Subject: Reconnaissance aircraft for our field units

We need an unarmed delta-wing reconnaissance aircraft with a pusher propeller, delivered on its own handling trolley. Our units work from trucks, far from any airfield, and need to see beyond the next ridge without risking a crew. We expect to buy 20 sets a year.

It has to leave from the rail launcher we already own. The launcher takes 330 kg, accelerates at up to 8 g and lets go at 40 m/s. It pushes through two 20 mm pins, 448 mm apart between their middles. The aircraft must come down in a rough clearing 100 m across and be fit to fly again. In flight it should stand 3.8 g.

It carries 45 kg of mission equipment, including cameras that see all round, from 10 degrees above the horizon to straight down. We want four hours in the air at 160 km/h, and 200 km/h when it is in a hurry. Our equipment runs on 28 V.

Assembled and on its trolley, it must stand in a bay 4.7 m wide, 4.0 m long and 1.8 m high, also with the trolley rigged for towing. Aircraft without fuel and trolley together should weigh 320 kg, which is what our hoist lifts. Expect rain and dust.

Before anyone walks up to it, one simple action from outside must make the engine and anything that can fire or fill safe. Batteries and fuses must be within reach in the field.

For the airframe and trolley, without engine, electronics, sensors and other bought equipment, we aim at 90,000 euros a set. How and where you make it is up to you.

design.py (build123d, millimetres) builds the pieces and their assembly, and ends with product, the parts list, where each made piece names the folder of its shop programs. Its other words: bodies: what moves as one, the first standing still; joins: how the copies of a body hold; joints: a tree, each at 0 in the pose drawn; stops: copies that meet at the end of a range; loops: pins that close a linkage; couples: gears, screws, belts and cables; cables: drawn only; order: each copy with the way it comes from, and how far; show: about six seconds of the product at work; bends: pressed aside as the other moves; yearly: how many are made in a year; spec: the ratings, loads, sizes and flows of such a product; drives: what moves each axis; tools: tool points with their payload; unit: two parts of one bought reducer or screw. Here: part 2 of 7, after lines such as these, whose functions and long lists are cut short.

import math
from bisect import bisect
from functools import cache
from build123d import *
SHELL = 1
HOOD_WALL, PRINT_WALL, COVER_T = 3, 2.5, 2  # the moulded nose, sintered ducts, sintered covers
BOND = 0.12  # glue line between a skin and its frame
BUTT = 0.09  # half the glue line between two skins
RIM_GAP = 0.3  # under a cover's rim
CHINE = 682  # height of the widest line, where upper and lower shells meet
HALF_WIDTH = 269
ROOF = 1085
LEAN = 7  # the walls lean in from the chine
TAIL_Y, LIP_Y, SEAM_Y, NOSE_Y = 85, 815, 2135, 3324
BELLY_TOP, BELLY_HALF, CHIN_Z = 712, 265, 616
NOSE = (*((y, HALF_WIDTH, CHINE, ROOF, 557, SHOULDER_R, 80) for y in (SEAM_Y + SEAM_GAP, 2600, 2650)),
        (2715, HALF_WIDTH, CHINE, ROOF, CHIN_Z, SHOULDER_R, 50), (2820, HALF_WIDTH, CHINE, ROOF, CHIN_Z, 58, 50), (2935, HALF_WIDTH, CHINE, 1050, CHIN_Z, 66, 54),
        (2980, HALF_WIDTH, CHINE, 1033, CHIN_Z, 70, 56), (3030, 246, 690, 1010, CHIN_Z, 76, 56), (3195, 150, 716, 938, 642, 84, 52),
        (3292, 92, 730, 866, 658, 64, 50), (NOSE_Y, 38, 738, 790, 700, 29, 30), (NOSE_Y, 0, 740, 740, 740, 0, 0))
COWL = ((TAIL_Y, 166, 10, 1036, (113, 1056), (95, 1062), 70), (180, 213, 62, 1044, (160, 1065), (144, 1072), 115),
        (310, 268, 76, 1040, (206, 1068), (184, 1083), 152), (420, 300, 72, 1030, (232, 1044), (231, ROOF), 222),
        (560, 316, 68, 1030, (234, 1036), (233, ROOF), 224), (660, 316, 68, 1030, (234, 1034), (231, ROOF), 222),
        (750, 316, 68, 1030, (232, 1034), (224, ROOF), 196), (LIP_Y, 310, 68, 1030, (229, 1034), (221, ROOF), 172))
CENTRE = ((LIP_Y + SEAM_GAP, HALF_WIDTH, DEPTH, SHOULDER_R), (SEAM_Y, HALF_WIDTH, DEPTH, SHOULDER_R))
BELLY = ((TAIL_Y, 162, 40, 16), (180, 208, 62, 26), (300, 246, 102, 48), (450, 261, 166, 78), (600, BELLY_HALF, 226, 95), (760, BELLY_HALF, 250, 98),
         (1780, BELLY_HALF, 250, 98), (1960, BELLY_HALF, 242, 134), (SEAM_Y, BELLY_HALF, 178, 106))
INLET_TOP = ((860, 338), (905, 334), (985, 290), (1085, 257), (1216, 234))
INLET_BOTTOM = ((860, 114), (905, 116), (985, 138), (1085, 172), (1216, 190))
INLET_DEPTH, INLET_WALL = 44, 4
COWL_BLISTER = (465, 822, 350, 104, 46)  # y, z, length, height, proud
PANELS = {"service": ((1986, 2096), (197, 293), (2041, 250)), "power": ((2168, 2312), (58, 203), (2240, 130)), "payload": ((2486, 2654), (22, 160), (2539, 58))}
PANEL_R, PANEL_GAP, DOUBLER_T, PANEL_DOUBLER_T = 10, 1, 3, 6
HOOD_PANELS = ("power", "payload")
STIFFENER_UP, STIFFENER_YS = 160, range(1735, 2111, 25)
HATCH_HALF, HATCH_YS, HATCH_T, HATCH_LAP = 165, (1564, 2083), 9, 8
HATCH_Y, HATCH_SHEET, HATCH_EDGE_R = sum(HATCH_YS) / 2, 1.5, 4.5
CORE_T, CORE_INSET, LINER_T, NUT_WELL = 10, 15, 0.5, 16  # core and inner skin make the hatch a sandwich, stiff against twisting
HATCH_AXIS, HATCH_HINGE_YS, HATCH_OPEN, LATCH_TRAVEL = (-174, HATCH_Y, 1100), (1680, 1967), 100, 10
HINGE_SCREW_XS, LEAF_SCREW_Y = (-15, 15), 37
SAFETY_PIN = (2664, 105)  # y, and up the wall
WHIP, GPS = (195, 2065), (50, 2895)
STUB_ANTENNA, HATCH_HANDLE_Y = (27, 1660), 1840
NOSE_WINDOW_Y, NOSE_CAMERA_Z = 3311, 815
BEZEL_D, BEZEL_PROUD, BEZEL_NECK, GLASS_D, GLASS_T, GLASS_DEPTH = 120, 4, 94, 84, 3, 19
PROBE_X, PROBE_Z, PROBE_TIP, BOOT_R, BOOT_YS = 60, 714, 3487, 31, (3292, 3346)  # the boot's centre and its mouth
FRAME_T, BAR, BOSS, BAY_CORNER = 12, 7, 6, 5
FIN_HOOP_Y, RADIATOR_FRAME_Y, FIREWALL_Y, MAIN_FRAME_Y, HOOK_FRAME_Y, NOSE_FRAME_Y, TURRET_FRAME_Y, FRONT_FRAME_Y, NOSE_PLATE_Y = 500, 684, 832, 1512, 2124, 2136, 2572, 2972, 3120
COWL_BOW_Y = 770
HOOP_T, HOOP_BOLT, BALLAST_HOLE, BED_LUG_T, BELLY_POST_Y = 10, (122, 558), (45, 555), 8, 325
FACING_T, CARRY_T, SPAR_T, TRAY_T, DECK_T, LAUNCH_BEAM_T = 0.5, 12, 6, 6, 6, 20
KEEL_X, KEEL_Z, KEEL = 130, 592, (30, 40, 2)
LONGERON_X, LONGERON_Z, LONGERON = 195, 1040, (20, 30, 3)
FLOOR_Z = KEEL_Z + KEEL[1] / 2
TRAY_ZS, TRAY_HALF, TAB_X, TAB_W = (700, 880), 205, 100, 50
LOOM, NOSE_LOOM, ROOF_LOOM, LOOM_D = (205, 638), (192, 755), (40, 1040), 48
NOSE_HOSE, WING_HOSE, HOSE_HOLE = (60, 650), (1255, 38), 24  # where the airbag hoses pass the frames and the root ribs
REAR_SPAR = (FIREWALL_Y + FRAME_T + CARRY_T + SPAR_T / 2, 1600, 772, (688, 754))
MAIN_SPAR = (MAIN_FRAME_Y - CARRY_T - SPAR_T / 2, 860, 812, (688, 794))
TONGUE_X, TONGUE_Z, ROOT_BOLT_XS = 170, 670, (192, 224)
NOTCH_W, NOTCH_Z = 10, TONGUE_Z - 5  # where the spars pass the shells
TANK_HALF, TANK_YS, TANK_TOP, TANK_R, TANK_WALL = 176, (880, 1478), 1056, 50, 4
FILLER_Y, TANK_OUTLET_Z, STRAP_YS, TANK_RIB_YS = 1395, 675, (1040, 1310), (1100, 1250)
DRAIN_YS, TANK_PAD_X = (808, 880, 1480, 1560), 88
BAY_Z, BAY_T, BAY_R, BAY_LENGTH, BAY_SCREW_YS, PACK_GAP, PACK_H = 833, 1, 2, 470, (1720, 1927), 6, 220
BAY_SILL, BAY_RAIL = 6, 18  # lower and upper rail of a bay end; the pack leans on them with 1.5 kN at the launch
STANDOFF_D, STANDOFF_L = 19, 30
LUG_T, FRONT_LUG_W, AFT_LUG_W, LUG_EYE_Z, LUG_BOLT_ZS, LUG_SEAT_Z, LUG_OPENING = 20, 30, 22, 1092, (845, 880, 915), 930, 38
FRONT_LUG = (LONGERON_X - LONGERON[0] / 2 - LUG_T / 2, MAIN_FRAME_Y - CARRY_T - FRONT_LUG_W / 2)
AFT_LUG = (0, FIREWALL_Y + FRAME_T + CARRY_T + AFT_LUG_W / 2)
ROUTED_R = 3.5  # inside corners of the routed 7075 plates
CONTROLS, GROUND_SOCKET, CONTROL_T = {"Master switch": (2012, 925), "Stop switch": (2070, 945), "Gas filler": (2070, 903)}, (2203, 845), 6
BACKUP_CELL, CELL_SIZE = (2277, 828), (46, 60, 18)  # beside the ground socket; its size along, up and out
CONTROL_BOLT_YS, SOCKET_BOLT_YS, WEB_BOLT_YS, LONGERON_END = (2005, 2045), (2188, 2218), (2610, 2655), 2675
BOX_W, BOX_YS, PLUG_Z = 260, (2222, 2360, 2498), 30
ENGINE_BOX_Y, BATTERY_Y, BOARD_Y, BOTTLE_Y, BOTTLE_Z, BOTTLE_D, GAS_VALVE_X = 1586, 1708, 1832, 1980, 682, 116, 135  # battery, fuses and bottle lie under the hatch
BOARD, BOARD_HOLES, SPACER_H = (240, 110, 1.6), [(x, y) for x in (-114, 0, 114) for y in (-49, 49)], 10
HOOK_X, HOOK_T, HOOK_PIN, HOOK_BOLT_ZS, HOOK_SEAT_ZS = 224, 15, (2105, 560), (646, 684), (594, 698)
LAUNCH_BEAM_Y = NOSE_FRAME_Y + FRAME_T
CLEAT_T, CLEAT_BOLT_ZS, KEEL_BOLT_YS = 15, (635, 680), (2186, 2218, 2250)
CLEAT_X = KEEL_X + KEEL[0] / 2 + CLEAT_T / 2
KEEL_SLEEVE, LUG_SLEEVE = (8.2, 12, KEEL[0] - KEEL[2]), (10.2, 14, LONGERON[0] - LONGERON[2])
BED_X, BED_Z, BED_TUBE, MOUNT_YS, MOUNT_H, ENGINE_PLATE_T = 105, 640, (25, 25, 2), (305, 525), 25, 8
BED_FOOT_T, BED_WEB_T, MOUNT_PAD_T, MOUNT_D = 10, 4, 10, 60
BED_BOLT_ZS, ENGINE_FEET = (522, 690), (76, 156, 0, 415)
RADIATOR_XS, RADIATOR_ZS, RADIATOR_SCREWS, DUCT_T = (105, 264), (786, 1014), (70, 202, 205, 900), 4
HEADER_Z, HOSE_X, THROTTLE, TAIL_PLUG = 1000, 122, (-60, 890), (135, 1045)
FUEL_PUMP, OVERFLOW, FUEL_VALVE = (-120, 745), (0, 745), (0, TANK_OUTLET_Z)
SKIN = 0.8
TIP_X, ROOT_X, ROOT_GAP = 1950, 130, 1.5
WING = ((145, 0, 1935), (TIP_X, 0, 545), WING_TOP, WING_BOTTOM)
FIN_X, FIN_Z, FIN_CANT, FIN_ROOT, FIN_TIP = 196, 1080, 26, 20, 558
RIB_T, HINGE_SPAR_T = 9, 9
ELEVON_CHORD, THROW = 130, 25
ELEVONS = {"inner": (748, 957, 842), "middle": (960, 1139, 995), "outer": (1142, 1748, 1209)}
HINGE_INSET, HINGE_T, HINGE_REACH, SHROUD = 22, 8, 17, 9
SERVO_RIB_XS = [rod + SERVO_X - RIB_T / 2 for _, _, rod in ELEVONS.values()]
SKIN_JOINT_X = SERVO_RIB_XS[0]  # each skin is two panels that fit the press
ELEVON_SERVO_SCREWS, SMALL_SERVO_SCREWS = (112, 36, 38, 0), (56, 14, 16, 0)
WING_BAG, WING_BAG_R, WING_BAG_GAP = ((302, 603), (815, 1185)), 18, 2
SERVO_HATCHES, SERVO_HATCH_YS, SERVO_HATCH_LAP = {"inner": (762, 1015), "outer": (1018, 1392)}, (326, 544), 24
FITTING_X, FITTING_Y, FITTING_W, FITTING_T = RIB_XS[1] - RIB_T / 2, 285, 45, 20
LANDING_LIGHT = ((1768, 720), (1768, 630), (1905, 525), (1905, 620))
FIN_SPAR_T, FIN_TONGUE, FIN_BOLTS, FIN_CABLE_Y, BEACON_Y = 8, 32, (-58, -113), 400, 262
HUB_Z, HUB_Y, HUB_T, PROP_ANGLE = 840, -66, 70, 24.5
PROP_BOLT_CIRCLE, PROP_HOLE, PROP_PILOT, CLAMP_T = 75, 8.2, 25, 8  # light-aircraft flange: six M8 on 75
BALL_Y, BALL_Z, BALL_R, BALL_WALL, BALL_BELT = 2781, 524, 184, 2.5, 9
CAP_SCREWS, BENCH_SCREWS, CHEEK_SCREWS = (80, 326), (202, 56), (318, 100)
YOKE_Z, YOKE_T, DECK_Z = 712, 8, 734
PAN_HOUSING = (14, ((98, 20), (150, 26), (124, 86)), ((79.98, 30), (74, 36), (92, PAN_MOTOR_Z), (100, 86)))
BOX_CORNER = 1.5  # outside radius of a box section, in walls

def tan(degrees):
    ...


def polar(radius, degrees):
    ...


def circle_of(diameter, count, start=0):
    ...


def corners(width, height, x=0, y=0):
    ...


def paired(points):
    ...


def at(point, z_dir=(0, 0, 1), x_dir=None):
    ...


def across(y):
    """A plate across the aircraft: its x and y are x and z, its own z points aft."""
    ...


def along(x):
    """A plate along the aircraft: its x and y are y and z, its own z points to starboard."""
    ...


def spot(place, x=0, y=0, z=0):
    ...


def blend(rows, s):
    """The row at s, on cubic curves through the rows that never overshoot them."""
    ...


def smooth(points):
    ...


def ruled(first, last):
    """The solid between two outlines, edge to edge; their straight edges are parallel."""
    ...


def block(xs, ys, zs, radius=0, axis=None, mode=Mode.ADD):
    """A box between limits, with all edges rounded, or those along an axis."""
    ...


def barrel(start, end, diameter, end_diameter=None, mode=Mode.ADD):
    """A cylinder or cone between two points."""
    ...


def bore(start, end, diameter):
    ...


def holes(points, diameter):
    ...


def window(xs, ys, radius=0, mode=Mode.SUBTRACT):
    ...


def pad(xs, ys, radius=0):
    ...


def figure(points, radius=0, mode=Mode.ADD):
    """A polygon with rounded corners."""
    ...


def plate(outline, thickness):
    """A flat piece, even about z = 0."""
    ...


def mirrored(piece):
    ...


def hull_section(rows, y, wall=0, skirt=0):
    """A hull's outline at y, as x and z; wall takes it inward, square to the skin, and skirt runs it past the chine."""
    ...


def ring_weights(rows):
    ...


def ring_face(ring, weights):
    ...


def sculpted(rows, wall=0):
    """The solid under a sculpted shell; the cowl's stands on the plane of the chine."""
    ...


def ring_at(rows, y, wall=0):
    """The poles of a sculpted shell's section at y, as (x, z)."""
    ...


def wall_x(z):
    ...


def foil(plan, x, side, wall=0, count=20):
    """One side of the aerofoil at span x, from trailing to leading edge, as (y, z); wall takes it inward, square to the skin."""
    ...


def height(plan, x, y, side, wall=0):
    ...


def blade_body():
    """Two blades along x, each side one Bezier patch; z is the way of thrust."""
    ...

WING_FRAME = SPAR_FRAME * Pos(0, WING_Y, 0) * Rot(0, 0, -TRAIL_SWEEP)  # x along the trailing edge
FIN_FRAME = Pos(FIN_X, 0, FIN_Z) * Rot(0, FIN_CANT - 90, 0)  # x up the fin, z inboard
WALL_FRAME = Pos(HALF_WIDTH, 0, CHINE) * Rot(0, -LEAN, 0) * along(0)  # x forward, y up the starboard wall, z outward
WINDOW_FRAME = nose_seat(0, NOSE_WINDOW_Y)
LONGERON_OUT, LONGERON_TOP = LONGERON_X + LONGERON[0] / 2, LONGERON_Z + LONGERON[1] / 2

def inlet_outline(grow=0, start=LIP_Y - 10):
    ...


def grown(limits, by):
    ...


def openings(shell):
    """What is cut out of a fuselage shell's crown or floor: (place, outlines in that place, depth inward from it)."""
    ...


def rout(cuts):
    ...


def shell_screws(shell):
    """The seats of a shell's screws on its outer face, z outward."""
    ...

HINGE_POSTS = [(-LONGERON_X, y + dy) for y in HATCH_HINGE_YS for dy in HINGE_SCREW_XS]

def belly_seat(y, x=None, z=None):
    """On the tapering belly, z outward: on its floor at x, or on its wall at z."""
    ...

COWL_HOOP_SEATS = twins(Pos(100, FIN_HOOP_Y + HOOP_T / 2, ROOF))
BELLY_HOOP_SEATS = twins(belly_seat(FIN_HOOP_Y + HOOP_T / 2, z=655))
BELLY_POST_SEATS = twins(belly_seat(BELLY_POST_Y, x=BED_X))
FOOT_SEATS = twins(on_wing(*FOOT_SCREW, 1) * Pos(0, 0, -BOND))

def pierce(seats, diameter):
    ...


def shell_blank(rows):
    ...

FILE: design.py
def make_belly_fairing():
    with BuildPart() as part:
        add(shell_blank(BELLY))
        rout(openings("belly"))
        with BuildSketch(Plane.YZ):
            for y, *_ in (REAR_SPAR, MAIN_SPAR):
                pad(grown((y, y), NOTCH_W / 2), (NOTCH_Z, BELLY_TOP + 10))
        extrude(amount=400, both=True, mode=Mode.SUBTRACT)
        pierce(shell_screws("belly") + BELLY_HOOP_SEATS + BELLY_POST_SEATS, 4.5)
        pierce([belly_seat(y, x=0) for y in DRAIN_YS], 12)  # each bay drains overboard
    return part.part


@cache
def make_right_inlet_duct():
    """The sunk ramp that leads cooling air under the cowl's lip."""
    start, end, face = FIREWALL_Y + FRAME_T + 2, INLET_TOP[-1][0], -SHELL - BOND
    floor = Plane(origin=(end, 0, face - 0.5), z_dir=(-(INLET_DEPTH + face) / (end - start), 0, 1))
    with BuildPart() as room:
        extrude(inlet_outline(), amount=60, dir=(0, 0, -1))
        split(bisect_by=floor)
    with BuildPart() as part:
        extrude(inlet_outline(INLET_WALL, start).moved(Pos(0, 0, face)), amount=60, dir=(0, 0, -1))
        split(bisect_by=floor.offset(-INLET_WALL))
        extrude(inlet_outline(9, start).moved(Pos(0, 0, face)), amount=INLET_WALL, dir=(0, 0, -1))
        add(room.part, mode=Mode.SUBTRACT)
    return part.part


def make_left_inlet_duct():
    return mirrored(make_right_inlet_duct())


@cache
def make_right_radiator_shroud():
    """Closes the way from an inlet to its radiator, so that all the air passes the core; the cowl is its outer wall"""
    x, zs, ys = RADIATOR_XS[0] - BOND, grown(RADIATOR_ZS, BOND), (750, FIREWALL_Y - FACING_T - 0.5)
    with BuildPart() as part:
        block((x - DUCT_T, 340), ys, grown(zs, DUCT_T), 4 + DUCT_T, Axis.Y)
        block((x, 350), ys, zs, 4, Axis.Y, Mode.SUBTRACT)
        for z in zs:
            block((wall_x(z) + COWL[-1][1] - HALF_WIDTH - 5, 350), ys, (z - 10, z + 10), mode=Mode.SUBTRACT)
            block((wall_x(z) - 4, 350), (LIP_Y, FIREWALL_Y), (z - 10, z + 10), mode=Mode.SUBTRACT)
    return part.part


def make_left_radiator_shroud():
    return mirrored(make_right_radiator_shroud())


def pod(rows):
    """A smooth body along y through rows of (y, half width, half height)."""
    ys = [rows[0][0] + (rows[-1][0] - rows[0][0]) * (1 - polar(1, 180 * k / 14)[0]) / 2 for k in range(15)]
    rings = [[Vector(blend(rows, y)[0] * c, y, blend(rows, y)[1] * s) for c, s in circle_of(2, 16, -90)] for y in ys]
    return Solid.make_loft([Wire([Edge.make_spline(ring, periodic=True, parameters=list(range(17)))]) for ring in rings])


def make_cowl_blister():
    """Takes in ram air for the silencer by a hole in its nose"""
    y, z, length, high, proud = COWL_BLISTER
    place = Pos(272, y, z) * Rot(0, 0, -9)
    shape = ((-1, 0.3), (-0.92, 0.62), (-0.7, 0.9), (-0.2, 1), (0.4, 0.95), (0.8, 0.7), (1, 0.25))
    with BuildPart() as part:
        for wall, mode in ((0, Mode.ADD), (PRINT_WALL, Mode.SUBTRACT)):
            add(pod([(u * (length / 2 - wall), f * (proud + 8) - wall, f * (high / 2 + 2) - wall) for u, f in shape]).moved(place), mode=mode)
        add(sculpted(COWL, -BOND), mode=Mode.SUBTRACT)
        mouth = place * Pos(0, 0.8 * length / 2, 0) * Rot(0, 0, -55)
        bore(spot(mouth, y=10), spot(mouth, y=60), 26)
    return part.part


def wall_at(panel):
    return HOOD_WALL if panel in HOOD_PANELS else SHELL


def side_panel(name):
    ys, ups, fastener = PANELS[name]
    with BuildSketch() as outline:
        pad(grown(ys, -PANEL_GAP), grown(ups, -PANEL_GAP), PANEL_R - PANEL_GAP)
        holes([fastener], 5.5)
    return plate(outline, wall_at(name))


def doubler(name):
    """Bonded behind a panel's opening; its bar takes the fastener"""
    ys, ups, fastener = PANELS[name]
    with BuildSketch() as outline:
        pad(grown(ys, 12), grown(ups, 12), PANEL_R)
        window((ys[0] + 6, fastener[0] - 9), grown(ups, -6), 6)
        window((fastener[0] + 9, ys[1] - 6), grown(ups, -6), 6)
        holes([fastener], 5)
        if name == "payload":
            with Locations(SAFETY_PIN):
                Circle(14)
            holes([SAFETY_PIN], 8)
    return plate(outline, PANEL_DOUBLER_T)


def make_service_panel():
    return side_panel("service")


def make_power_panel():
    return side_panel("power")


def make_payload_panel():
    return side_panel("payload")


def make_service_doubler():
    return doubler("service")


def make_power_doubler():
    return doubler("power")


def make_payload_doubler():
    return doubler("payload")


def make_panel_rim():
    ys, ups, _ = PANELS["power"]
    with BuildSketch() as outline:
        pad(grown(ys, 20), grown(ups, 15), 24)
        window(grown(ys, 1), grown(ups, 1), PANEL_R)
    return plate(outline, COVER_T)


def make_panel_washer():
    with BuildSketch() as outline:
        Circle(13)
        holes([(0, 0)], 5.5)
    return plate(outline, 1)


def make_wall_stiffener():
    with BuildSketch() as outline:
        pad(grown((STIFFENER_YS[0], STIFFENER_YS[-1]), 10), (-9, 9), 3)
        holes([(y, 0) for y in STIFFENER_YS], 3)
    return plate(outline, DOUBLER_T)


def tapped_block(diameter):
    with BuildPart() as part:
        block((-10, 10), (-10, 10), (-12, 0))
        Hole(diameter / 2)
    return part.part


def make_anchor_block():
    """Takes one M4 screw or the throttle sheath's adjuster; it is bonded to its frame or skin while a jig holds it by that thread"""
    return tapped_block(4)


def make_antenna_block():
    """Takes a whip's bush"""
    return tapped_block(8)


HATCH_SCREWS = [(HATCH_AXIS[0] + LEAF_SCREW_Y, y) for _, y in HINGE_POSTS]
HANDLE_SCREWS = [(0, HATCH_HANDLE_Y + y) for y in (-72, 72)]


def hatch_body(wall=0, skirt=0):
    with BuildPart() as part:
        block(grown((-HATCH_HALF, HATCH_HALF), -wall), grown(HATCH_YS, -wall), (-HATCH_T - skirt, -wall), 25 - wall, Axis.Z)
        fillet(part.edges().group_by(Axis.Z)[-1], HATCH_EDGE_R - wall)
    return part.part


def make_parachute_hatch():
    """A shallow pan; its rim rests on the roof."""
    with BuildPart() as part:
        add(hatch_body())
        add(hatch_body(HATCH_SHEET), mode=Mode.SUBTRACT)
        pierce([Pos(x, y) for x, y in HATCH_SCREWS + HANDLE_SCREWS], 4.5)
        pierce([Pos(*STUB_ANTENNA)], 6.6)
    return part.part


def hatch_layer(thickness):
    """Lies between the bay's walls, with a well at each nut"""
    with BuildSketch() as outline:
        pad(grown((-HATCH_HALF, HATCH_HALF), -CORE_INSET), grown(HATCH_YS, -CORE_INSET), 15)
        holes([*HATCH_SCREWS, *HANDLE_SCREWS, STUB_ANTENNA], NUT_WELL)
    return plate(outline, thickness)


def make_hatch_core():
    return hatch_layer(CORE_T)


def make_hatch_inner_skin():
    return hatch_layer(LINER_T)


def make_hatch_handle():
    with BuildPart() as part:
        with BuildSketch(Plane.YZ):
            Ellipse(66, 22)
            pad((-82, 82), (0, 3))
            Ellipse(56, 15, mode=Mode.SUBTRACT)
            window((-90, 90), (-30, 0))
        extrude(amount=12, both=True)
        with Locations(*((0, y - HATCH_HANDLE_Y) for _, y in HANDLE_SCREWS)):
            Hole(2.25)
    return part.part


def make_window_bezel():
    """A flange that follows the nose, and a neck that holds the flat glass below it."""
    with BuildPart() as underside:
        barrel(spot(WINDOW_FRAME, z=-45), spot(WINDOW_FRAME, z=10), BEZEL_D + 20)
        bore(spot(WINDOW_FRAME, z=-GLASS_DEPTH - 4), spot(WINDOW_FRAME, z=10), BEZEL_NECK - 1)
        add(sculpted(NOSE, -BOND), mode=Mode.INTERSECT)
    with BuildPart() as part:
        barrel(spot(WINDOW_FRAME, z=-44), spot(WINDOW_FRAME, z=9), BEZEL_D)
        add(sculpted(NOSE, -BEZEL_PROUD), mode=Mode.INTERSECT)
        add(underside.part, mode=Mode.SUBTRACT)
        bore(spot(WINDOW_FRAME, z=-45), spot(WINDOW_FRAME, z=10), GLASS_D - 8)
        bore(spot(WINDOW_FRAME, z=-GLASS_DEPTH), spot(WINDOW_FRAME, z=10), GLASS_D + 1)
    return part.part


def make_probe_boot():
    """A dome on the cheek of the nose, with a neck round the probe's sleeve."""
    centre, mouth = ((PROBE_X, y, PROBE_Z) for y in BOOT_YS)
    with BuildPart() as part:
        add(Solid.make_sphere(BOOT_R, Plane(centre, Z, Y)))
        barrel(centre, mouth, 44, 28)
        add(sculpted(NOSE, -BOND), mode=Mode.SUBTRACT)
        bore(centre, mouth, 16.6)
    return part.part


# ================================================================ fuselage frame
def frame_blank(y, *hulls, gap=RIM_GAP):
    """A frame's outline, a glue line inside the fixed shells and a gap inside hood and cowl."""
    for rows in hulls:
        if rows is NOSE:
            face = ring_face(ring_at(NOSE, y, HOOD_WALL + gap), ring_weights(NOSE))
        elif rows is COWL:  # without the fillets at its foot
            face = ring_face(ring_at(COWL, y, SHELL + gap)[1:-1], [0, *ring_weights(COWL)[1:-1]])
        else:
            face = Face(hull_section(rows, y, SHELL + BOND))
        add(face if face.normal_at().Z > 0 else -face)
        if rows is CENTRE:
            window((-300, 300), (CHINE - 1, BELLY_TOP))
            for side in (1, -1):
                window((side * (BELLY_HALF - 3), side * 300), (BELLY_TOP, BELLY_TOP + 1))


def even(half):
    """A closed figure from its starboard half."""
    return half + [(-x, z) for x, z in half[::-1]]


def strut(*path, width=BAR):
    """A bar of a frame along a path, and its twin to port."""
    return [((side * a[0], a[1]), (side * b[0], b[1]), width) for a, b in zip(path, path[1:]) for side in (1, -1)]


def openwork(outline, rim, *struts):
    """Cuts the bays of a frame: all within the rim but the struts and a boss round each hole."""
    with BuildSketch() as room:
        figure(rim)
        for a, b, width in sum(struts, []):
            SlotCenterPoint((Vector(a) + Vector(b)) / 2, b, width, mode=Mode.SUBTRACT)
        for hole in outline.face().inner_wires():
            add(Face(hole.offset_2d(BOSS)), mode=Mode.SUBTRACT)
    for bay in room.faces():
        if bay.area > BAY_CORNER * bay.outer_wire().length:
            assert not bay.inner_wires(), bay.inner_wires()[0].center()
            add(Face(bay.outer_wire().offset_2d(-BAY_CORNER).offset_2d(BAY_CORNER)), mode=Mode.SUBTRACT)


SHOULDER_RIM = [(216, 1036), (207, 1060), (184, 1075)]


def beam_holes(keels=True, longerons=True, routed=False):
    for x, z, (width, high, wall) in [(KEEL_X, KEEL_Z, KEEL)] * keels + [(LONGERON_X, LONGERON_Z, LONGERON)] * longerons:
        for side in (1, -1):
            window(grown((side * x, side * x), width / 2 + 0.15), grown((z, z), high / 2 + 0.15), (BOX_CORNER * wall + 0.2) * routed)


def tab_slots(z, thickness):
    with Locations(*paired([(TAB_X, z + thickness / 2)])):
        Rectangle(TAB_W + 0.3, thickness + 0.3, mode=Mode.SUBTRACT)


def tray_windows():
    """The trays' tongues are bonded on the sills of these."""
    for z in TRAY_ZS:
        window((-TAB_X - TAB_W / 2 - 0.2, TAB_X + TAB_W / 2 + 0.2), (z, z + 16))


ROOT_BOLTS = {spar: paired([(x, z) for x in ROOT_BOLT_XS for z in spar[3]]) for spar in (REAR_SPAR, MAIN_SPAR)}
BED_BOLTS = paired([(BED_X, z) for z in BED_BOLT_ZS])
HOOK_BOLTS = paired([(HOOK_X, z) for z in HOOK_BOLT_ZS])
CLEAT_BOLTS = paired([(CLEAT_X, z) for z in CLEAT_BOLT_ZS])
FRONT_LUG_BOLTS, AFT_LUG_BOLTS = paired([(FRONT_LUG[0], z) for z in LUG_BOLT_ZS]), [(AFT_LUG[0], z) for z in LUG_BOLT_ZS]
LUG_HEAD_HOLE = 13.2  # the heads of the lug bolts dowel each carry-through to its frame
WEB_X, WEB_TAB_ZS = TRAY_HALF + RIB_T / 2, (750, 790)
FIREWALL_SCREWS = [(x + dx, z) for x, z in (FUEL_PUMP, OVERFLOW, FUEL_VALVE) for dx in (-36, 36)]
FIN_BOLT_POINTS = [(side * spot(FIN_FRAME, s)[0], spot(FIN_FRAME, s)[2]) for side in (1, -1) for s in FIN_BOLTS]
THROTTLE_SCREWS = [(THROTTLE[0] + y, THROTTLE[1] + z) for y, z in corners(*SMALL_SERVO_SCREWS)]
HEADER_SCREWS = paired([(26, HEADER_Z - 28)])


def make_fin_hoop():
    """A closed ring on the longerons and the engine bed. It carries both fins, 510 N each, and the rear of cowl and belly; its foot takes trim ballast."""
    waist = [(258, 700), (258, 750), (290, 776)]
    inside = [(88, 1048), (118, 965), (250, 905), (262, 860), (262, 800), (218, 750), (225, 640), (160, 580)]
    with BuildSketch() as outline:
        frame_blank(FIN_HOOP_Y, COWL)
        window((-340, 340), (600, waist[-1][1]))
        frame_blank(FIN_HOOP_Y, BELLY)
        figure(even(waist))
        figure(even(inside), 15, Mode.SUBTRACT)
        beam_holes(keels=False)
        holes(FIN_BOLT_POINTS + paired([BALLAST_HOLE]), 8)
        holes(paired([HOOP_BOLT]), 9)
        holes(paired([TAIL_PLUG]), 20)
        holes(paired([(215, 975)]), 50)
    with BuildPart() as part:
        add(plate(outline, HOOP_T))
        for seat in COWL_HOOP_SEATS + BELLY_HOOP_SEATS:
            bore(*(spot(across(FIN_HOOP_Y + HOOP_T / 2).inverse() * seat, z=z) for z in (0, -14)), 4)
    return part.part


def make_radiator_frame():
    with BuildSketch() as outline:
        frame_blank(RADIATOR_FRAME_Y + FRAME_T, COWL)
        window((-340, 340), (600, 774))
        window((-145, 145), (700, 816), 10)
        window((-85, 85), (700, 858), 20)
        beam_holes(keels=False)
        holes(paired(corners(*RADIATOR_SCREWS)) + HEADER_SCREWS, 5.5)
        holes(THROTTLE_SCREWS, 4.5)
        holes([THROTTLE], 14)
        holes([(0, HEADER_Z), *paired([TAIL_PLUG, (HOSE_X, HEADER_Z)])], 30)
        openwork(outline, even([(100, THROTTLE[1]), (100, 824), (153, 824), (153, 782), (293, 782), (266, 1001), (LONGERON_X, 1001), (LONGERON_X, 1075)]),
                 strut((0, 1001), (270, 1001), width=12), strut((150, 793), (295, 793), width=24), strut((100, 820), (100, 1001)), strut((0, THROTTLE[1]), (97, THROTTLE[1]), width=12),
                 strut((100, THROTTLE[1] - 20), (110, THROTTLE[1] - 20), width=20), strut((26, 860), (26, 1001)), strut((TAIL_PLUG[0], 1001), (TAIL_PLUG[0], ROOF)), strut((LONGERON_X, 1006), (LONGERON_X, ROOF), width=20))
    return plate(outline, FRAME_T)


def make_cowl_bow():
    """Holds the cowl's front edge."""
    with BuildSketch() as outline:
        frame_blank(COWL_BOW_Y + FRAME_T, COWL)
        window((-340, 340), (600, RADIATOR_ZS[1] + DUCT_T + 1))
        window((-140, 140), (900, 1068), 8)
        beam_holes(keels=False)
    return plate(outline, FRAME_T)


def firewall_outline(framed=False):
    """The stainless facing closes the frame's bays."""
    with BuildSketch() as outline:
        frame_blank(FIREWALL_Y, CENTRE, BELLY)
        mouth = [spot(WALL_FRAME, 0, up, out)[::2] for up, out in ((INLET_BOTTOM[0][1], 5), (INLET_TOP[0][1], 5), (INLET_TOP[0][1], -INLET_DEPTH), (INLET_BOTTOM[0][1], -INLET_DEPTH))]
        for side in (1, -1):
            figure([(side * x, z) for x, z in mouth], mode=Mode.SUBTRACT)
        beam_holes(keels=False)
        holes(paired([LOOM]), LOOM_D)  # potted round the looms with fire-stop sealant
        holes(BED_BOLTS, 11)
        holes(FIREWALL_SCREWS, 5.5)
        holes([FUEL_VALVE], 14)
        if framed:
            holes(AFT_LUG_BOLTS, LUG_HEAD_HOLE)
            openwork(outline, even([(118, 471), (237, 564), (255, 712), (247, 782), (203, 778), (175, 1012), (175, 1076)]),
                     strut((BED_X, 465), (BED_X, FUEL_PUMP[1]), width=30), strut((0, FUEL_PUMP[1]), (255, FUEL_PUMP[1]), width=10), strut((0, TANK_OUTLET_Z), (BED_X, TANK_OUTLET_Z)),
                     strut((0, FUEL_PUMP[1]), (0, ROOF)), strut((TANK_PAD_X, FUEL_PUMP[1]), (TANK_PAD_X, ROOF), width=26), strut((BED_X, LOOM[1]), (255, LOOM[1])))
    return outline


def make_firewall():
    return plate(firewall_outline(True), FRAME_T)


def make_firewall_facing():
    return plate(firewall_outline(), FACING_T)


def make_rear_carry_through():
    """Joins the rear spars and takes the engine bed's bolts and the aft riser lug."""
    half = [(128, 502), (162, 560), (162, TONGUE_Z), (248, TONGUE_Z), (248, REAR_SPAR[2]), (45, REAR_SPAR[2]), (20, LUG_SEAT_Z)]
    with BuildSketch() as outline:
        figure(even(half), 8)
        window((-80, 80), (530, 655), 25)
        beam_holes(longerons=False, routed=True)
        holes(ROOT_BOLTS[REAR_SPAR], 12)
        holes(BED_BOLTS, 10)
        holes(FIREWALL_SCREWS, 5)
        holes(AFT_LUG_BOLTS, 8.2)
        holes([FUEL_VALVE], 24)
    return plate(outline, CARRY_T)


def make_main_carry_through():
    """Joins the main spars; its two ears take the front riser lugs."""
    x, top = FRONT_LUG[0], MAIN_SPAR[2]
    half = [(244, TONGUE_Z), (244, top), (x + 20, LUG_SEAT_Z), (x - 20, LUG_SEAT_Z), (x - 55, top)]
    with BuildSketch() as outline:
        figure(even(half), 8)
        holes([(x, 742) for x in (-110, 0, 110)], 76)
        holes(ROOT_BOLTS[MAIN_SPAR], 12)
        holes(FRONT_LUG_BOLTS, 8.2)
    return plate(outline, CARRY_T)


def riser_lug(width, cross_bolt):
    """Bolted metal to metal on a carry-through; its eye stands above the roof, and the riser's soft shackle pulls in its plane."""
    with BuildPart() as part:
        with BuildSketch():
            pad((-width / 2, width / 2), (LUG_BOLT_ZS[0] - 17, LUG_EYE_Z))
            with Locations((0, LUG_EYE_Z)):
                Circle(width / 2)
            holes([(0, LUG_EYE_Z)], width / 2)
            if cross_bolt:
                holes([(0, LONGERON_Z)], 10)
        extrude(amount=LUG_T / 2, both=True)
        for z in LUG_BOLT_ZS:
            bore((-width, z, 0), (width, z, 0), 8)
    return part.part


def make_front_riser_lug():
    """8 kN each in a 5 g opening: upward by three M8 in shear, aft by an M10 through the longeron."""
    return riser_lug(FRONT_LUG_W, True)


def make_aft_riser_lug():
    """Slack until the canopy stands overhead, then 5 kN at most."""
    return riser_lug(AFT_LUG_W, False)


def make_main_frame():
    with BuildSketch() as outline:
        frame_blank(MAIN_FRAME_Y, CENTRE, BELLY)
        beam_holes()
        holes(paired([LOOM]), LOOM_D)
        holes(FRONT_LUG_BOLTS, LUG_HEAD_HOLE)
        openwork(outline, even([(118, 472), (236, 564), (254, 712), *SHOULDER_RIM]), strut((0, KEEL_Z), (245, KEEL_Z)), strut((KEEL_X, 470), (KEEL_X, 675), width=16),
                 strut((0, 678), (255, 678), width=14), strut((0, 804), (250, 804), width=14), strut((LOOM[0], KEEL_Z), (LOOM[0], 678)), strut(LOOM, (255, LOOM[1]), width=LOOM_D),
                 strut((FRONT_LUG[0], 804), (FRONT_LUG[0], LUG_SEAT_Z), (LONGERON_X, LONGERON_Z), width=12))
    return plate(outline, FRAME_T)


def seam_frame(y, *hulls):
    with BuildSketch() as outline:
        frame_blank(y, *hulls)
        beam_holes()
        holes(paired([NOSE_LOOM]), LOOM_D)
        holes([NOSE_HOSE, ROOF_LOOM], HOSE_HOLE)
        holes(CLEAT_BOLTS, 16)
        for x in (HOOK_X, -HOOK_X):
            window(grown((x, x), HOOK_T / 2 + 0.5), grown(HOOK_SEAT_ZS, 1.5))
        if NOSE in hulls:
            tray_windows()
        bilge = [(190, 568), (208, 590)] if NOSE in hulls else [(118, 545), (208, 615)]
        openwork(outline, even([*bilge, (208, 708), (253, 708), *SHOULDER_RIM]), *(strut((0, z + 8), (260, z + 8), width=10) for z in TRAY_ZS),
                 strut((60, 560), (60, TRAY_ZS[1]), ROOF_LOOM, (ROOF_LOOM[0], ROOF)), strut((KEEL_X, KEEL_Z), (CLEAT_X, CLEAT_BOLT_ZS[0]), (CLEAT_X, TRAY_ZS[0] + 8)),
                 strut(NOSE_LOOM, (260, NOSE_LOOM[1])))
    return plate(outline, FRAME_T)


def make_hook_frame():
    return seam_frame(NOSE_FRAME_Y, CENTRE, BELLY)


def make_nose_frame():
    return seam_frame(NOSE_FRAME_Y + FRAME_T, NOSE)


def make_launch_beam():
    """Takes the catapult's 26 kN from the hooks, which bear on it directly, to the keel cleats."""
    half = [(195, 563), (238, 592), (238, HOOK_SEAT_ZS[1])]
    with BuildSketch() as outline:
        figure(even(half), 8)
        for x in (KEEL_X, -KEEL_X):
            window(grown((x, x), KEEL[0] / 2 + 0.15), (0, FLOOR_Z + 0.15), BOX_CORNER * KEEL[2] + 0.2)
        holes(HOOK_BOLTS + CLEAT_BOLTS, 8.4)
        holes([NOSE_HOSE], HOSE_HOLE)
    return plate(outline, LAUNCH_BEAM_T)


def make_keel_cleat():
    """Passes 13 kN and the hook's moment from the launch beam into a keel, by three M8 in shear."""
    y, low, high = LAUNCH_BEAM_Y + LAUNCH_BEAM_T, FLOOR_Z - KEEL[1], CLEAT_BOLT_ZS[1] + 14
    with BuildPart() as part:
        with BuildSketch():
            figure([(y, low), (KEEL_BOLT_YS[-1] + 18, low), (KEEL_BOLT_YS[-1] + 18, FLOOR_Z), (y + 26, high), (y, high)], 2)
            holes([(station, KEEL_Z) for station in KEEL_BOLT_YS], 8)
        extrude(amount=CLEAT_T / 2, both=True)
        for z in CLEAT_BOLT_ZS:
            bore((y, z, 0), (y + 18, z, 0), 8)
    return part.part


def lattice(nodes, bar):
    """Cuts a triangular bay between each three nodes of a zigzag, and leaves bars along its lines."""
    for triangle in zip(nodes, nodes[1:], nodes[2:]):
        a, b, c = map(Vector, triangle)
        sides = [(b - c).length, (c - a).length, (a - b).length]
        centre, radius = (a * sides[0] + b * sides[1] + c * sides[2]) / sum(sides), (b - a).cross(c - a).length / sum(sides)
        if radius > bar / 2 + ROUTED_R + 1:
            figure([centre + (p - centre) * (1 - bar / 2 / radius) for p in (a, b, c)], ROUTED_R, Mode.SUBTRACT)


def make_nose_web():
    """Hangs the turret deck and the front frame from a longeron; it is tenoned into both frames."""
    start, top = TURRET_FRAME_Y + FRAME_T, LONGERON_TOP - 1
    with BuildSketch() as outline:
        figure([(start, DECK_Z - 20), (FRONT_FRAME_Y, DECK_Z - 20), (FRONT_FRAME_Y, 810), (LONGERON_END + 10, top), (start, top)])
        pad((TURRET_FRAME_Y, FRONT_FRAME_Y + FRAME_T), WEB_TAB_ZS)
        holes([(y, LONGERON_Z) for y in WEB_BOLT_YS], 5.5)
        sill, eaves = DECK_Z + 6, LONGERON_Z - 12
        lattice([(start + 6, sill), (start + 6, eaves), (start + 150, sill), (LONGERON_END + 30, eaves), (FRONT_FRAME_Y - 6, sill), (FRONT_FRAME_Y - 6, 806)], BAR)
    return plate(outline, RIB_T)


def deck_slots():
    """For the turret deck's tabs, which lie on the sills, and the nose webs' tenons."""
    tab_slots(DECK_Z + 0.15, RIB_T)
    for x in (WEB_X, -WEB_X):
        window(grown((x, x), RIB_T / 2 + 0.15), grown(WEB_TAB_ZS, 0.15))


def make_control_plate():
    """Hangs on the starboard longeron, behind the service panel."""
    with BuildSketch() as outline:
        pad((1990, 2092), (885, LONGERON_TOP - 3), 6)
        window((2006, 2076), (968, 1015), 8)
        holes(CONTROLS.values(), 12)
        holes([(y, LONGERON_Z) for y in CONTROL_BOLT_YS], 5)
    return plate(outline, CONTROL_T)


GROUND_SOCKET_D, PROBE_SOCKET_D = 26, 16


def flange_screws(diameter, x=0, y=0):
    """The two M3 screws of a flanged socket, above and below it."""
    return [(x, y + side * (diameter / 2 + 6)) for side in (1, -1)]


def make_socket_plate():
    """Hangs on the starboard longeron, behind the power panel."""
    y, z = GROUND_SOCKET
    with BuildSketch() as outline:
        pad((y - 24, y + 24), (z - 30, LONGERON_TOP - 3), 6)
        pad((y - 24, BACKUP_CELL[0] + 28), grown((BACKUP_CELL[1],) * 2, 46), 6)
        holes([GROUND_SOCKET], GROUND_SOCKET_D + 0.4)
        holes(flange_screws(GROUND_SOCKET_D, y, z), 3)
        holes(flange_screws(CELL_SIZE[1] + 2, *BACKUP_CELL), 3)
        holes([(station, LONGERON_Z) for station in SOCKET_BOLT_YS], 5)
    return plate(outline, CONTROL_T)


def doubler_notch(depth):
    """Lets the hood's doublers and arming switch pass along the starboard wall."""
    figure([spot(WALL_FRAME, 0, up, out)[::2] for up, out in ((6, 5), (234, 5), (234, -12), (130, -depth), (80, -depth), (6, -12))], mode=Mode.SUBTRACT)


def make_turret_frame():
    with BuildSketch() as outline:
        frame_blank(TURRET_FRAME_Y, NOSE)
        doubler_notch(13)
        beam_holes()
        tray_windows()
        deck_slots()
        holes(paired([(192, 850)]), LOOM_D)
        openwork(outline, even([(195, 571), (235, 600), (247, 682), (217, 920), (214, 1036), *SHOULDER_RIM[1:]]), strut((0, TRAY_ZS[1] + 8), (260, TRAY_ZS[1] + 8), width=10),
                 strut((TAB_X - 10, 724), (260, 724), width=24), strut((KEEL_X, KEEL_Z), (TAB_X, TRAY_ZS[0]), (TAB_X, TRAY_ZS[1] + 8), (LONGERON_X, LONGERON_Z), width=10),
                 strut((WEB_X, 724), (WEB_X, LONGERON_Z), width=RIB_T + 2))
    return plate(outline, FRAME_T)


def make_front_frame():
    with BuildSketch() as outline:
        frame_blank(FRONT_FRAME_Y + FRAME_T + 1, NOSE)
        doubler_notch(32)
        deck_slots()
        openwork(outline, even([(200, 626), (236, 650), (240, 684), (212, 760), (208, 920), (196, 995), (160, 1016)]), strut((0, DECK_Z - 6), (250, DECK_Z - 6), width=14),
                 strut((0, 620), (WEB_X, DECK_Z - 6)))
    return plate(outline, FRAME_T)


NOSE_CAMERA_SCREWS = paired([(16, NOSE_CAMERA_Z)])


def make_nose_plate():
    """Bonded into the hood; it carries the camera and the probe."""
    with BuildSketch() as outline:
        frame_blank(NOSE_PLATE_Y + DECK_T, NOSE, gap=BOND)
        holes([(PROBE_X, PROBE_Z)], PROBE_SOCKET_D + 0.3)
        holes(flange_screws(PROBE_SOCKET_D, PROBE_X, PROBE_Z), 3)
        holes(NOSE_CAMERA_SCREWS, 4.5)
        holes([(0, NOSE_CAMERA_Z)], 10)
        openwork(outline, even([(140, 646), (172, 680), (152, 900), (95, 954)]), strut((0, NOSE_CAMERA_Z), (180, NOSE_CAMERA_Z), width=28),
                 strut((PROBE_X, 640), (PROBE_X, NOSE_CAMERA_Z), width=32))
    return plate(outline, DECK_T)


def stock(section, length, start=0, end=0):
    """A sawn length along z: a box (width, height, wall) or a tube (diameter, wall). The ends are mitred across x by these angles."""
    with BuildPart() as part:
        with BuildSketch(Plane.XY.offset(-100)):
            if len(section) == 3:
                width, high, wall = section
                RectangleRounded(width, high, BOX_CORNER * wall)
                RectangleRounded(width - 2 * wall, high - 2 * wall, (BOX_CORNER - 1) * wall, mode=Mode.SUBTRACT)
            else:
                Circle(section[0] / 2)
                if section[1]:
                    Circle(section[0] / 2 - section[1], mode=Mode.SUBTRACT)
        extrude(amount=length + 200)
        split(bisect_by=Plane(origin=(0, 0, 0), z_dir=(-tan(start), 0, 1)))
        split(bisect_by=Plane(origin=(0, 0, length), z_dir=(tan(end), 0, -1)))
    return part.part


def member(section, start, end, normal, start_face=None, end_face=None):
    """A length between two points, in the plane with this normal, its ends cut to the given faces: its place, and its sawing sizes."""
    run = Vector(end) - Vector(start)
    x_dir = Vector(normal).cross(run).normalized()
    mitres = [math.degrees(math.atan(-Vector(face).dot(x_dir) / Vector(face).dot(run.normalized()))) if face else 0 for face in (start_face, end_face)]
    return at(start, run, x_dir), (section, run.length, *mitres)


X, Y, Z = (1, 0, 0), (0, 1, 0), (0, 0, 1)
BED_END = FIREWALL_Y - FACING_T - BED_FOOT_T
BED_TOP = BED_Z + BED_TUBE[1] / 2
ENGINE_PLATE_Z = BED_TOP + MOUNT_PAD_T + MOUNT_H
MEMBERS = {
    "keel": member(KEEL, (KEEL_X, FIREWALL_Y + FRAME_T, KEEL_Z), (KEEL_X, TURRET_FRAME_Y + FRAME_T, KEEL_Z), Z),
    "longeron": member(LONGERON, (LONGERON_X, FIN_HOOP_Y, LONGERON_Z), (LONGERON_X, LONGERON_END, LONGERON_Z), Z),
    "bed_rail": member(BED_TUBE, (BED_X, MOUNT_YS[0] - 25, BED_Z), (BED_X, BED_END, BED_Z), Z),
    "bed_tie": member((20, 20, 2), (BED_TUBE[0] / 2 - BED_X, 600, BED_Z), (BED_X - BED_TUBE[0] / 2, 600, BED_Z), Z),
}


def drilled_beam(name, sleeved, level=(), upright=()):
    """A fore-and-aft member with rows of holes: (stations, diameter). A sleeved row is opened up in the wall under the bolts' heads, on the given side."""
    place, sizes = MEMBERS[name]
    bolts, (inside, outside, _), side = sleeved
    with BuildPart() as part:
        add(stock(*sizes))
        for rows, ends in (([(bolts, inside), *level], ((-30, 0), (30, 0))), (upright, ((0, -30), (0, 30))), ([(bolts, outside)], ((0, 0), (30 * side, 0)))):
            for stations, diameter in rows:
                for station in stations:
                    bore(*((*end, station - place.position.Y) for end in ends), diameter)
    return part.part


def make_keel():
    return drilled_beam("keel", (KEEL_BOLT_YS, KEEL_SLEEVE, 1))


def make_longeron():
    """Both sides are drilled alike."""
    return drilled_beam("longeron", ([FRONT_LUG[1]], LUG_SLEEVE, -1), [(BAY_SCREW_YS + CONTROL_BOLT_YS + SOCKET_BOLT_YS + WEB_BOLT_YS, 5.5)],
                        [([y for _, y in HINGE_POSTS], 5.5), ([WHIP[1]], 7)])


BOX_FOOT = 6.5

def box_screws(y):
    return corners(BOX_W + 16, 90, 0, y)


BOARD_POSTS = [(x, BOARD_Y + y) for x, y in BOARD_HOLES]
CLAMP_SCREWS = corners(160, 140, -10, BOTTLE_Y)
FRONT_BAG_SCREWS = corners(160, BOX_YS[1] - BOX_YS[0], 0, BOX_YS[1])


def make_floor_tray():
    with BuildSketch() as outline:
        pad((-175, 175), (MAIN_FRAME_Y + FRAME_T + 1, HOOK_FRAME_Y - 1), 8)
        holes(box_screws(BATTERY_Y) + box_screws(ENGINE_BOX_Y) + CLAMP_SCREWS, 4)
        holes(BOARD_POSTS, 3)
        for y, length in ((ENGINE_BOX_Y, 84), (BATTERY_Y, 84), (BOARD_Y, 76), (BOTTLE_Y, 110)):
            window((-100, 100) if y < BOTTLE_Y else (-72, 52), grown((y, y), length / 2), 12)
    return plate(outline, TRAY_T)


def make_avionics_tray():
    with BuildSketch() as outline:
        pad((-TRAY_HALF + 45, TRAY_HALF - 45), (NOSE_FRAME_Y + FRAME_T, TURRET_FRAME_Y))
        pad((-TAB_X - TAB_W / 2, TAB_X + TAB_W / 2), (NOSE_FRAME_Y + 1, TURRET_FRAME_Y + FRAME_T - 1))
        holes([point for y in BOX_YS for point in box_screws(y)], 4)
        holes(FRONT_BAG_SCREWS, 4.5)
        for y in BOX_YS:
            window((-118, 118), grown((y, y), 48), 12)
    return plate(outline, TRAY_T)


def make_turret_deck():
    with BuildSketch() as outline:
        pad((-TRAY_HALF, TRAY_HALF), (TURRET_FRAME_Y + FRAME_T - BALL_Y, FRONT_FRAME_Y - BALL_Y))
        for x in (-TAB_X, TAB_X):
            pad((x - TAB_W / 2, x + TAB_W / 2), (TURRET_FRAME_Y - BALL_Y, FRONT_FRAME_Y + FRAME_T - BALL_Y))
        holes([(0, 0)], PAN_HOUSING[1][0][0] + 0.3)
        holes(circle_of(137, 6), 5)
        holes(corners(*CHEEK_SCREWS), 16)
        holes(corners(220, 250) + [(0, 135), (0, -135)], 80)
    return plate(outline, DECK_T)


BAY_HALF, BAY_HIGH = LONGERON_X - LONGERON[0] / 2 - STANDOFF_L - 0.05, ROOF - 1 - BAY_Z
BAY_YS, BAY_FLOOR_TOP = grown((HATCH_Y, HATCH_Y), BAY_LENGTH / 2), BAY_Z + BAY_T + RIB_T


def make_parachute_bay():
    """Its walls guide the pack past the roof's edge. Four screws free it to lift out through the hatch, for the battery, the fuses and the gas bottle."""
    with BuildPart() as part:
        with BuildSketch(Plane.XZ):
            pad((-BAY_HALF, BAY_HALF), (0, 2 * BAY_HIGH), BAY_R + BAY_T)
            window((BAY_T - BAY_HALF, BAY_HALF - BAY_T), (BAY_T, 2 * BAY_HIGH), BAY_R)
            window((-200, 200), (BAY_HIGH, 2 * BAY_HIGH))
        extrude(amount=-BAY_LENGTH)
        for y in BAY_SCREW_YS:
            bore(*((x, y - BAY_YS[0], LONGERON_Z - BAY_Z) for x in (-BAY_HALF, BAY_HALF)), 5.5)
    return part.part


def make_bay_floor():
    with BuildSketch() as outline:
        pad(grown((-BAY_HALF, BAY_HALF), -4), BAY_YS, 3)
        with Locations((0, HATCH_Y)), GridLocations(73, 77, 4, 6):
            RectangleRounded(69, 73, BAY_CORNER, mode=Mode.SUBTRACT)
    return plate(outline, RIB_T)


def make_bay_end():
    with BuildSketch() as outline:
        pad(grown((-BAY_HALF, BAY_HALF), -BAY_T - BOND), (BAY_FLOOR_TOP, BAY_FLOOR_TOP + PACK_H))
        with Locations((0, BAY_FLOOR_TOP + (PACK_H + BAY_SILL - BAY_RAIL) / 2)), GridLocations(49, 0, 6, 1):  # upright bars, along which the pack slides out
            RectangleRounded(44, PACK_H - BAY_SILL - BAY_RAIL, BAY_CORNER, mode=Mode.SUBTRACT)
    return plate(outline, RIB_T)


def make_launch_hook():
    """The catapult's pin, or the trolley's, lies in the jaw, which opens aft. The heel reaches through both frames to the launch beam:
    13 kN press it on with 60 MPa, and pull 6 kN on the upper M8."""
    y, z = HOOK_PIN
    back, (heel, top) = HOOK_FRAME_Y - 40, HOOK_SEAT_ZS
    with BuildPart() as part:
        with BuildSketch():
            figure([(LAUNCH_BEAM_Y - 32, top), (back, z + 60), (back, z - 22), (y + 10, z - 28), (y + 29, z - 12), (y + 29, heel), (LAUNCH_BEAM_Y, heel), (LAUNCH_BEAM_Y, top)], 5)
            with Locations((y - 30, z - 0.2)):
                SlotCenterToCenter(60, 20.4, mode=Mode.SUBTRACT)
        extrude(amount=HOOK_T / 2, both=True)
        for high in HOOK_BOLT_ZS:
            bore((LAUNCH_BEAM_Y, high, 0), (LAUNCH_BEAM_Y - 18, high, 0), 8)
    return part.part


def tank_body(wall=0):
    side, zs, rib = TANK_HALF + 18, grown((FLOOR_Z, TANK_TOP), 18), 46 + 2 * wall
    with BuildPart() as part:
        block(grown((-TANK_HALF, TANK_HALF), -wall), grown(TANK_YS, -wall), grown((FLOOR_Z, TANK_TOP), -wall), TANK_R - wall)
        for y in TANK_RIB_YS:  # sunk ribs, 5 deep, keep the flats from warping
            for z in zs:
                bore((-side, y, z), (side, y, z), rib)
            for x in (-side, side):
                bore((x, y, zs[0]), (x, y, zs[1]), rib)
        for y in grown(TANK_YS, 18):
            bore((-side, y, sum(zs) / 2), (side, y, sum(zs) / 2), rib)
        with BuildSketch(Plane(across(FILLER_Y))) as neck:
            low, high, radius = TANK_TOP - wall, ROOF - 5 - wall, 30 - wall
            figure([(0, low - 5), (42, low - 5), (42, low), (radius, low), (radius, high), (0, high)])
            for z, size in ((low, 6 + wall), (high, 7 - wall)):
                fillet(neck.vertices().sort_by_distance((radius, z))[0], size)
        revolve(axis=Axis((0, FILLER_Y, 0), Z))
    return part.part


def make_fuel_tank():
    with BuildPart() as part:
        add(tank_body())
        add(tank_body(TANK_WALL), mode=Mode.SUBTRACT)
        bore((0, FILLER_Y, ROOF), (0, FILLER_Y, ROOF - 15), 40)
        bore((0, TANK_YS[0] - 1, TANK_OUTLET_Z), (0, TANK_YS[0] + 8, TANK_OUTLET_Z), 14)
    return part.part


# ================================================================ engine bed and propeller
def make_bed_rail():
    with BuildPart() as part:
        add(stock(*MEMBERS["bed_rail"][1]))
        for y in MOUNT_YS:
            bore((0, 5, y - MOUNT_YS[0] + 25), (0, 15, y - MOUNT_YS[0] + 25), 12)
    return part.part


def make_bed_web():
    """Deepens a rail toward the firewall, for a landing at 8 g."""
    top = BED_Z - BED_TUBE[1] / 2
    with BuildSketch() as outline:
        figure([(MOUNT_YS[0] + 40, top), (MOUNT_YS[0] + 40, top - 10), (BED_END, BED_BOLT_ZS[0] + 18), (BED_END, top)])
    return plate(outline, BED_WEB_T)


def make_bed_tie():
    return stock(*MEMBERS["bed_tie"][1])


def make_bed_foot():
    with BuildSketch() as outline:
        pad((-22, 22), grown(BED_BOLT_ZS, 18), 8)
        holes([(0, z) for z in BED_BOLT_ZS], 11)
    return plate(outline, BED_FOOT_T)


def make_bed_lug():
    """Welded under a rail, beside its web; the fin hoop's foot is bolted to it."""
    with BuildSketch() as outline:
        pad((BED_X + BED_WEB_T / 2, HOOP_BOLT[0] + 15), (HOOP_BOLT[1] - 15, BED_Z - BED_TUBE[1] / 2))
        holes([HOOP_BOLT], 8)
    return plate(outline, BED_LUG_T)


def make_belly_post():
    """Welded under a rail's end; it takes the belly's last screw."""
    seat, top = along(BED_X).inverse() * BELLY_POST_SEATS[0], BED_Z - BED_TUBE[1] / 2
    foot = [tuple(spot(seat, 0, y, -SHELL - 0.2)[:2]) for y in (-11, 11)]
    with BuildPart() as part:
        with BuildSketch():
            figure(foot + [(y, top) for y, _ in foot[::-1]])
        extrude(amount=BED_FOOT_T / 2, both=True)
        bore(spot(seat), spot(seat, z=-14), 4)
    return part.part


def make_mount_pad():
    with BuildSketch() as outline:
        Circle(MOUNT_D / 2)
        holes([(0, 0)], 10)
    return plate(outline, MOUNT_PAD_T)


MOUNTS = paired([(BED_X, y) for y in MOUNT_YS])


def make_engine_plate():
    with BuildSketch() as outline:
        pad(grown((-BED_X, BED_X), 28), grown(MOUNT_YS, 28), 26)
        holes(MOUNTS, 11)
        holes(corners(*ENGINE_FEET), 11)
        holes(paired([(55, ENGINE_FEET[3])]), 80)
    return plate(outline, ENGINE_PLATE_T)


@cache
def propeller_blank():
    with BuildPart() as part:
        add(blade_body())
        Box(1000, 200, HUB_T, mode=Mode.INTERSECT)
    return part.part


PROP_BOLTS = {"rear": circle_of(PROP_BOLT_CIRCLE, 6, 15), "front": circle_of(PROP_BOLT_CIRCLE, 6, 15 - 90)}


def propeller_half(which):
    """Two blades in laminated beech; the two halves are stacked crosswise."""
    with BuildPart() as part:
        add(propeller_blank())
        with BuildSketch():
            Circle(PROP_PILOT / 2)
            with Locations(*PROP_BOLTS[which]):
                Circle(PROP_HOLE / 2)
        extrude(amount=HUB_T, both=True, mode=Mode.SUBTRACT)
    return part.part


def make_rear_propeller_half():
    return propeller_half("rear")


def make_front_propeller_half():
    return propeller_half("front")


def make_propeller_plate():
    with BuildSketch() as outline:
        Circle(48)
        holes(circle_of(PROP_BOLT_CIRCLE, 6, 15), 8.4)
        holes([(0, 0)], 20)
    return plate(outline, CLAMP_T)


# ================================================================ wings
def root_line(side):
    """Where a wing skin meets the fuselage, in the wing's plan."""
    points = []
    for y in (-20, 40, 100, 180, 260, 400, 560, 800, 1100, 1400, 1600, 1750, 1850, 1910, 1970):
        x = 200
        for _ in range(4):
            wx, wy, wz = spot(WING_FRAME, x, y, height(WING, x, y, 1, SKIN) if side > 0 else 0)
            x += blend(BELLY, min(wy, SEAM_Y))[0] - max(wz - BELLY_TOP - 12, 0) * tan(LEAN) + ROOT_GAP - wx
        points.append((x, y))
    return points


@cache
def wing_openings(panel, side, lamp=False):
    """What is routed out of a starboard wing skin."""
    with BuildSketch() as cuts:
        pad((ELEVONS["inner"][0] - 3, ELEVONS["outer"][1] + 3), (-30, ELEVON_CHORD + SHROUD), 5)
        if side > 0:
            for _, _, rod in ELEVONS.values():
                pad((rod - 7, rod + 7), (ELEVON_CHORD, ELEVON_CHORD + 186), 6)
                pad((rod - 11, rod + 13), (ELEVON_CHORD - 10, ELEVON_CHORD + 24), 3.5)
        if panel == "inner":
            line = root_line(side)
            with BuildLine():
                Spline(*line)
                Polyline(line[-1], (ROOT_X - 20, line[-1][1]), (ROOT_X - 20, line[0][1]), line[0])
            make_face()
            if side < 0:
                pad(*(grown(limits, WING_BAG_GAP) for limits in WING_BAG), WING_BAG_R + WING_BAG_GAP)
                pad((FITTING_X - FITTING_W - 4, FITTING_X + 2), grown((FITTING_Y, FITTING_Y), FITTING_T / 2 + 2), 3.5)
        if side < 0:
            ribs = [SERVO_HATCHES["inner"][0], *SERVO_RIB_XS, SERVO_HATCHES["outer"][1]]
            for bay in list(zip(ribs, ribs[1:]))[slice(1) if panel == "inner" else slice(1, None)]:
                pad(grown(bay, -12), grown(SERVO_HATCH_YS, -SERVO_HATCH_LAP), 10)
        if side < 0 and panel == "outer":  # a key reaches the last hinge arm's screw here, the others by the servo hatches
            pad(grown((ELEVON_HINGES[-1][0],) * 2, 14), (RIB_START + 10, RIB_START + 34), 8)
        if lamp:
            figure(LANDING_LIGHT, 8)
    return [(Pos(0, 0, 150), cuts.sketch, 300)]


WING_PANELS = {"inner": (ROOT_X, SKIN_JOINT_X - BUTT), "outer": (SKIN_JOINT_X + BUTT, TIP_X - BUTT)}
FIN_PANEL = (FIN_ROOT, FIN_TIP - BUTT)


def skin_blank(plan, limits, side, thickness=SKIN):
    """A skin between two stations."""
    def section(x):
        outer, inner = ([Vector(x, y, z) for y, z in foil(plan, x, side, wall)] for wall in (0, thickness))
        outer[-1].Z = inner[-1].Z = side * BUTT
        rim = [outer[1], outer[0], inner[0], inner[1]]
        return [smooth(outer[1:]), Edge.make_line(outer[-1], inner[-1]), smooth(inner[1:]), *(Edge.make_line(a, b) for a, b in zip(rim, rim[1:]))]

    return ruled(*map(section, limits))


@cache
def wing_skin(panel, side, lamp=False):
    with BuildPart() as part:
        add(skin_blank(WING, WING_PANELS[panel], side))
        rout(wing_openings(panel, side, lamp))
        if side < 0:
            pierce([seat for seat in SERVO_HATCH_SEATS if (seat.position.X < SKIN_JOINT_X) == (panel == "inner")], 4.5)
        elif panel == "inner":
            pierce([WING_FRAME.inverse() * FOOT_SEATS[0]], 4.5)
    return part.part


def under_wing(x, y):
    """On the bottom skin, z outward."""
    a, b, c = (Vector(x + dx, y + dy, height(WING, x + dx, y + dy, -1)) for dx, dy in ((0, 0), (0, 3), (3, 0)))
    return at(a, (b - a).cross(c - a), b - a)


SERVO_HATCH_SEATS = [under_wing(x, y) for xs in SERVO_HATCHES.values() for x in grown(xs, -18) for y in grown(SERVO_HATCH_YS, -SERVO_HATCH_LAP / 2)]
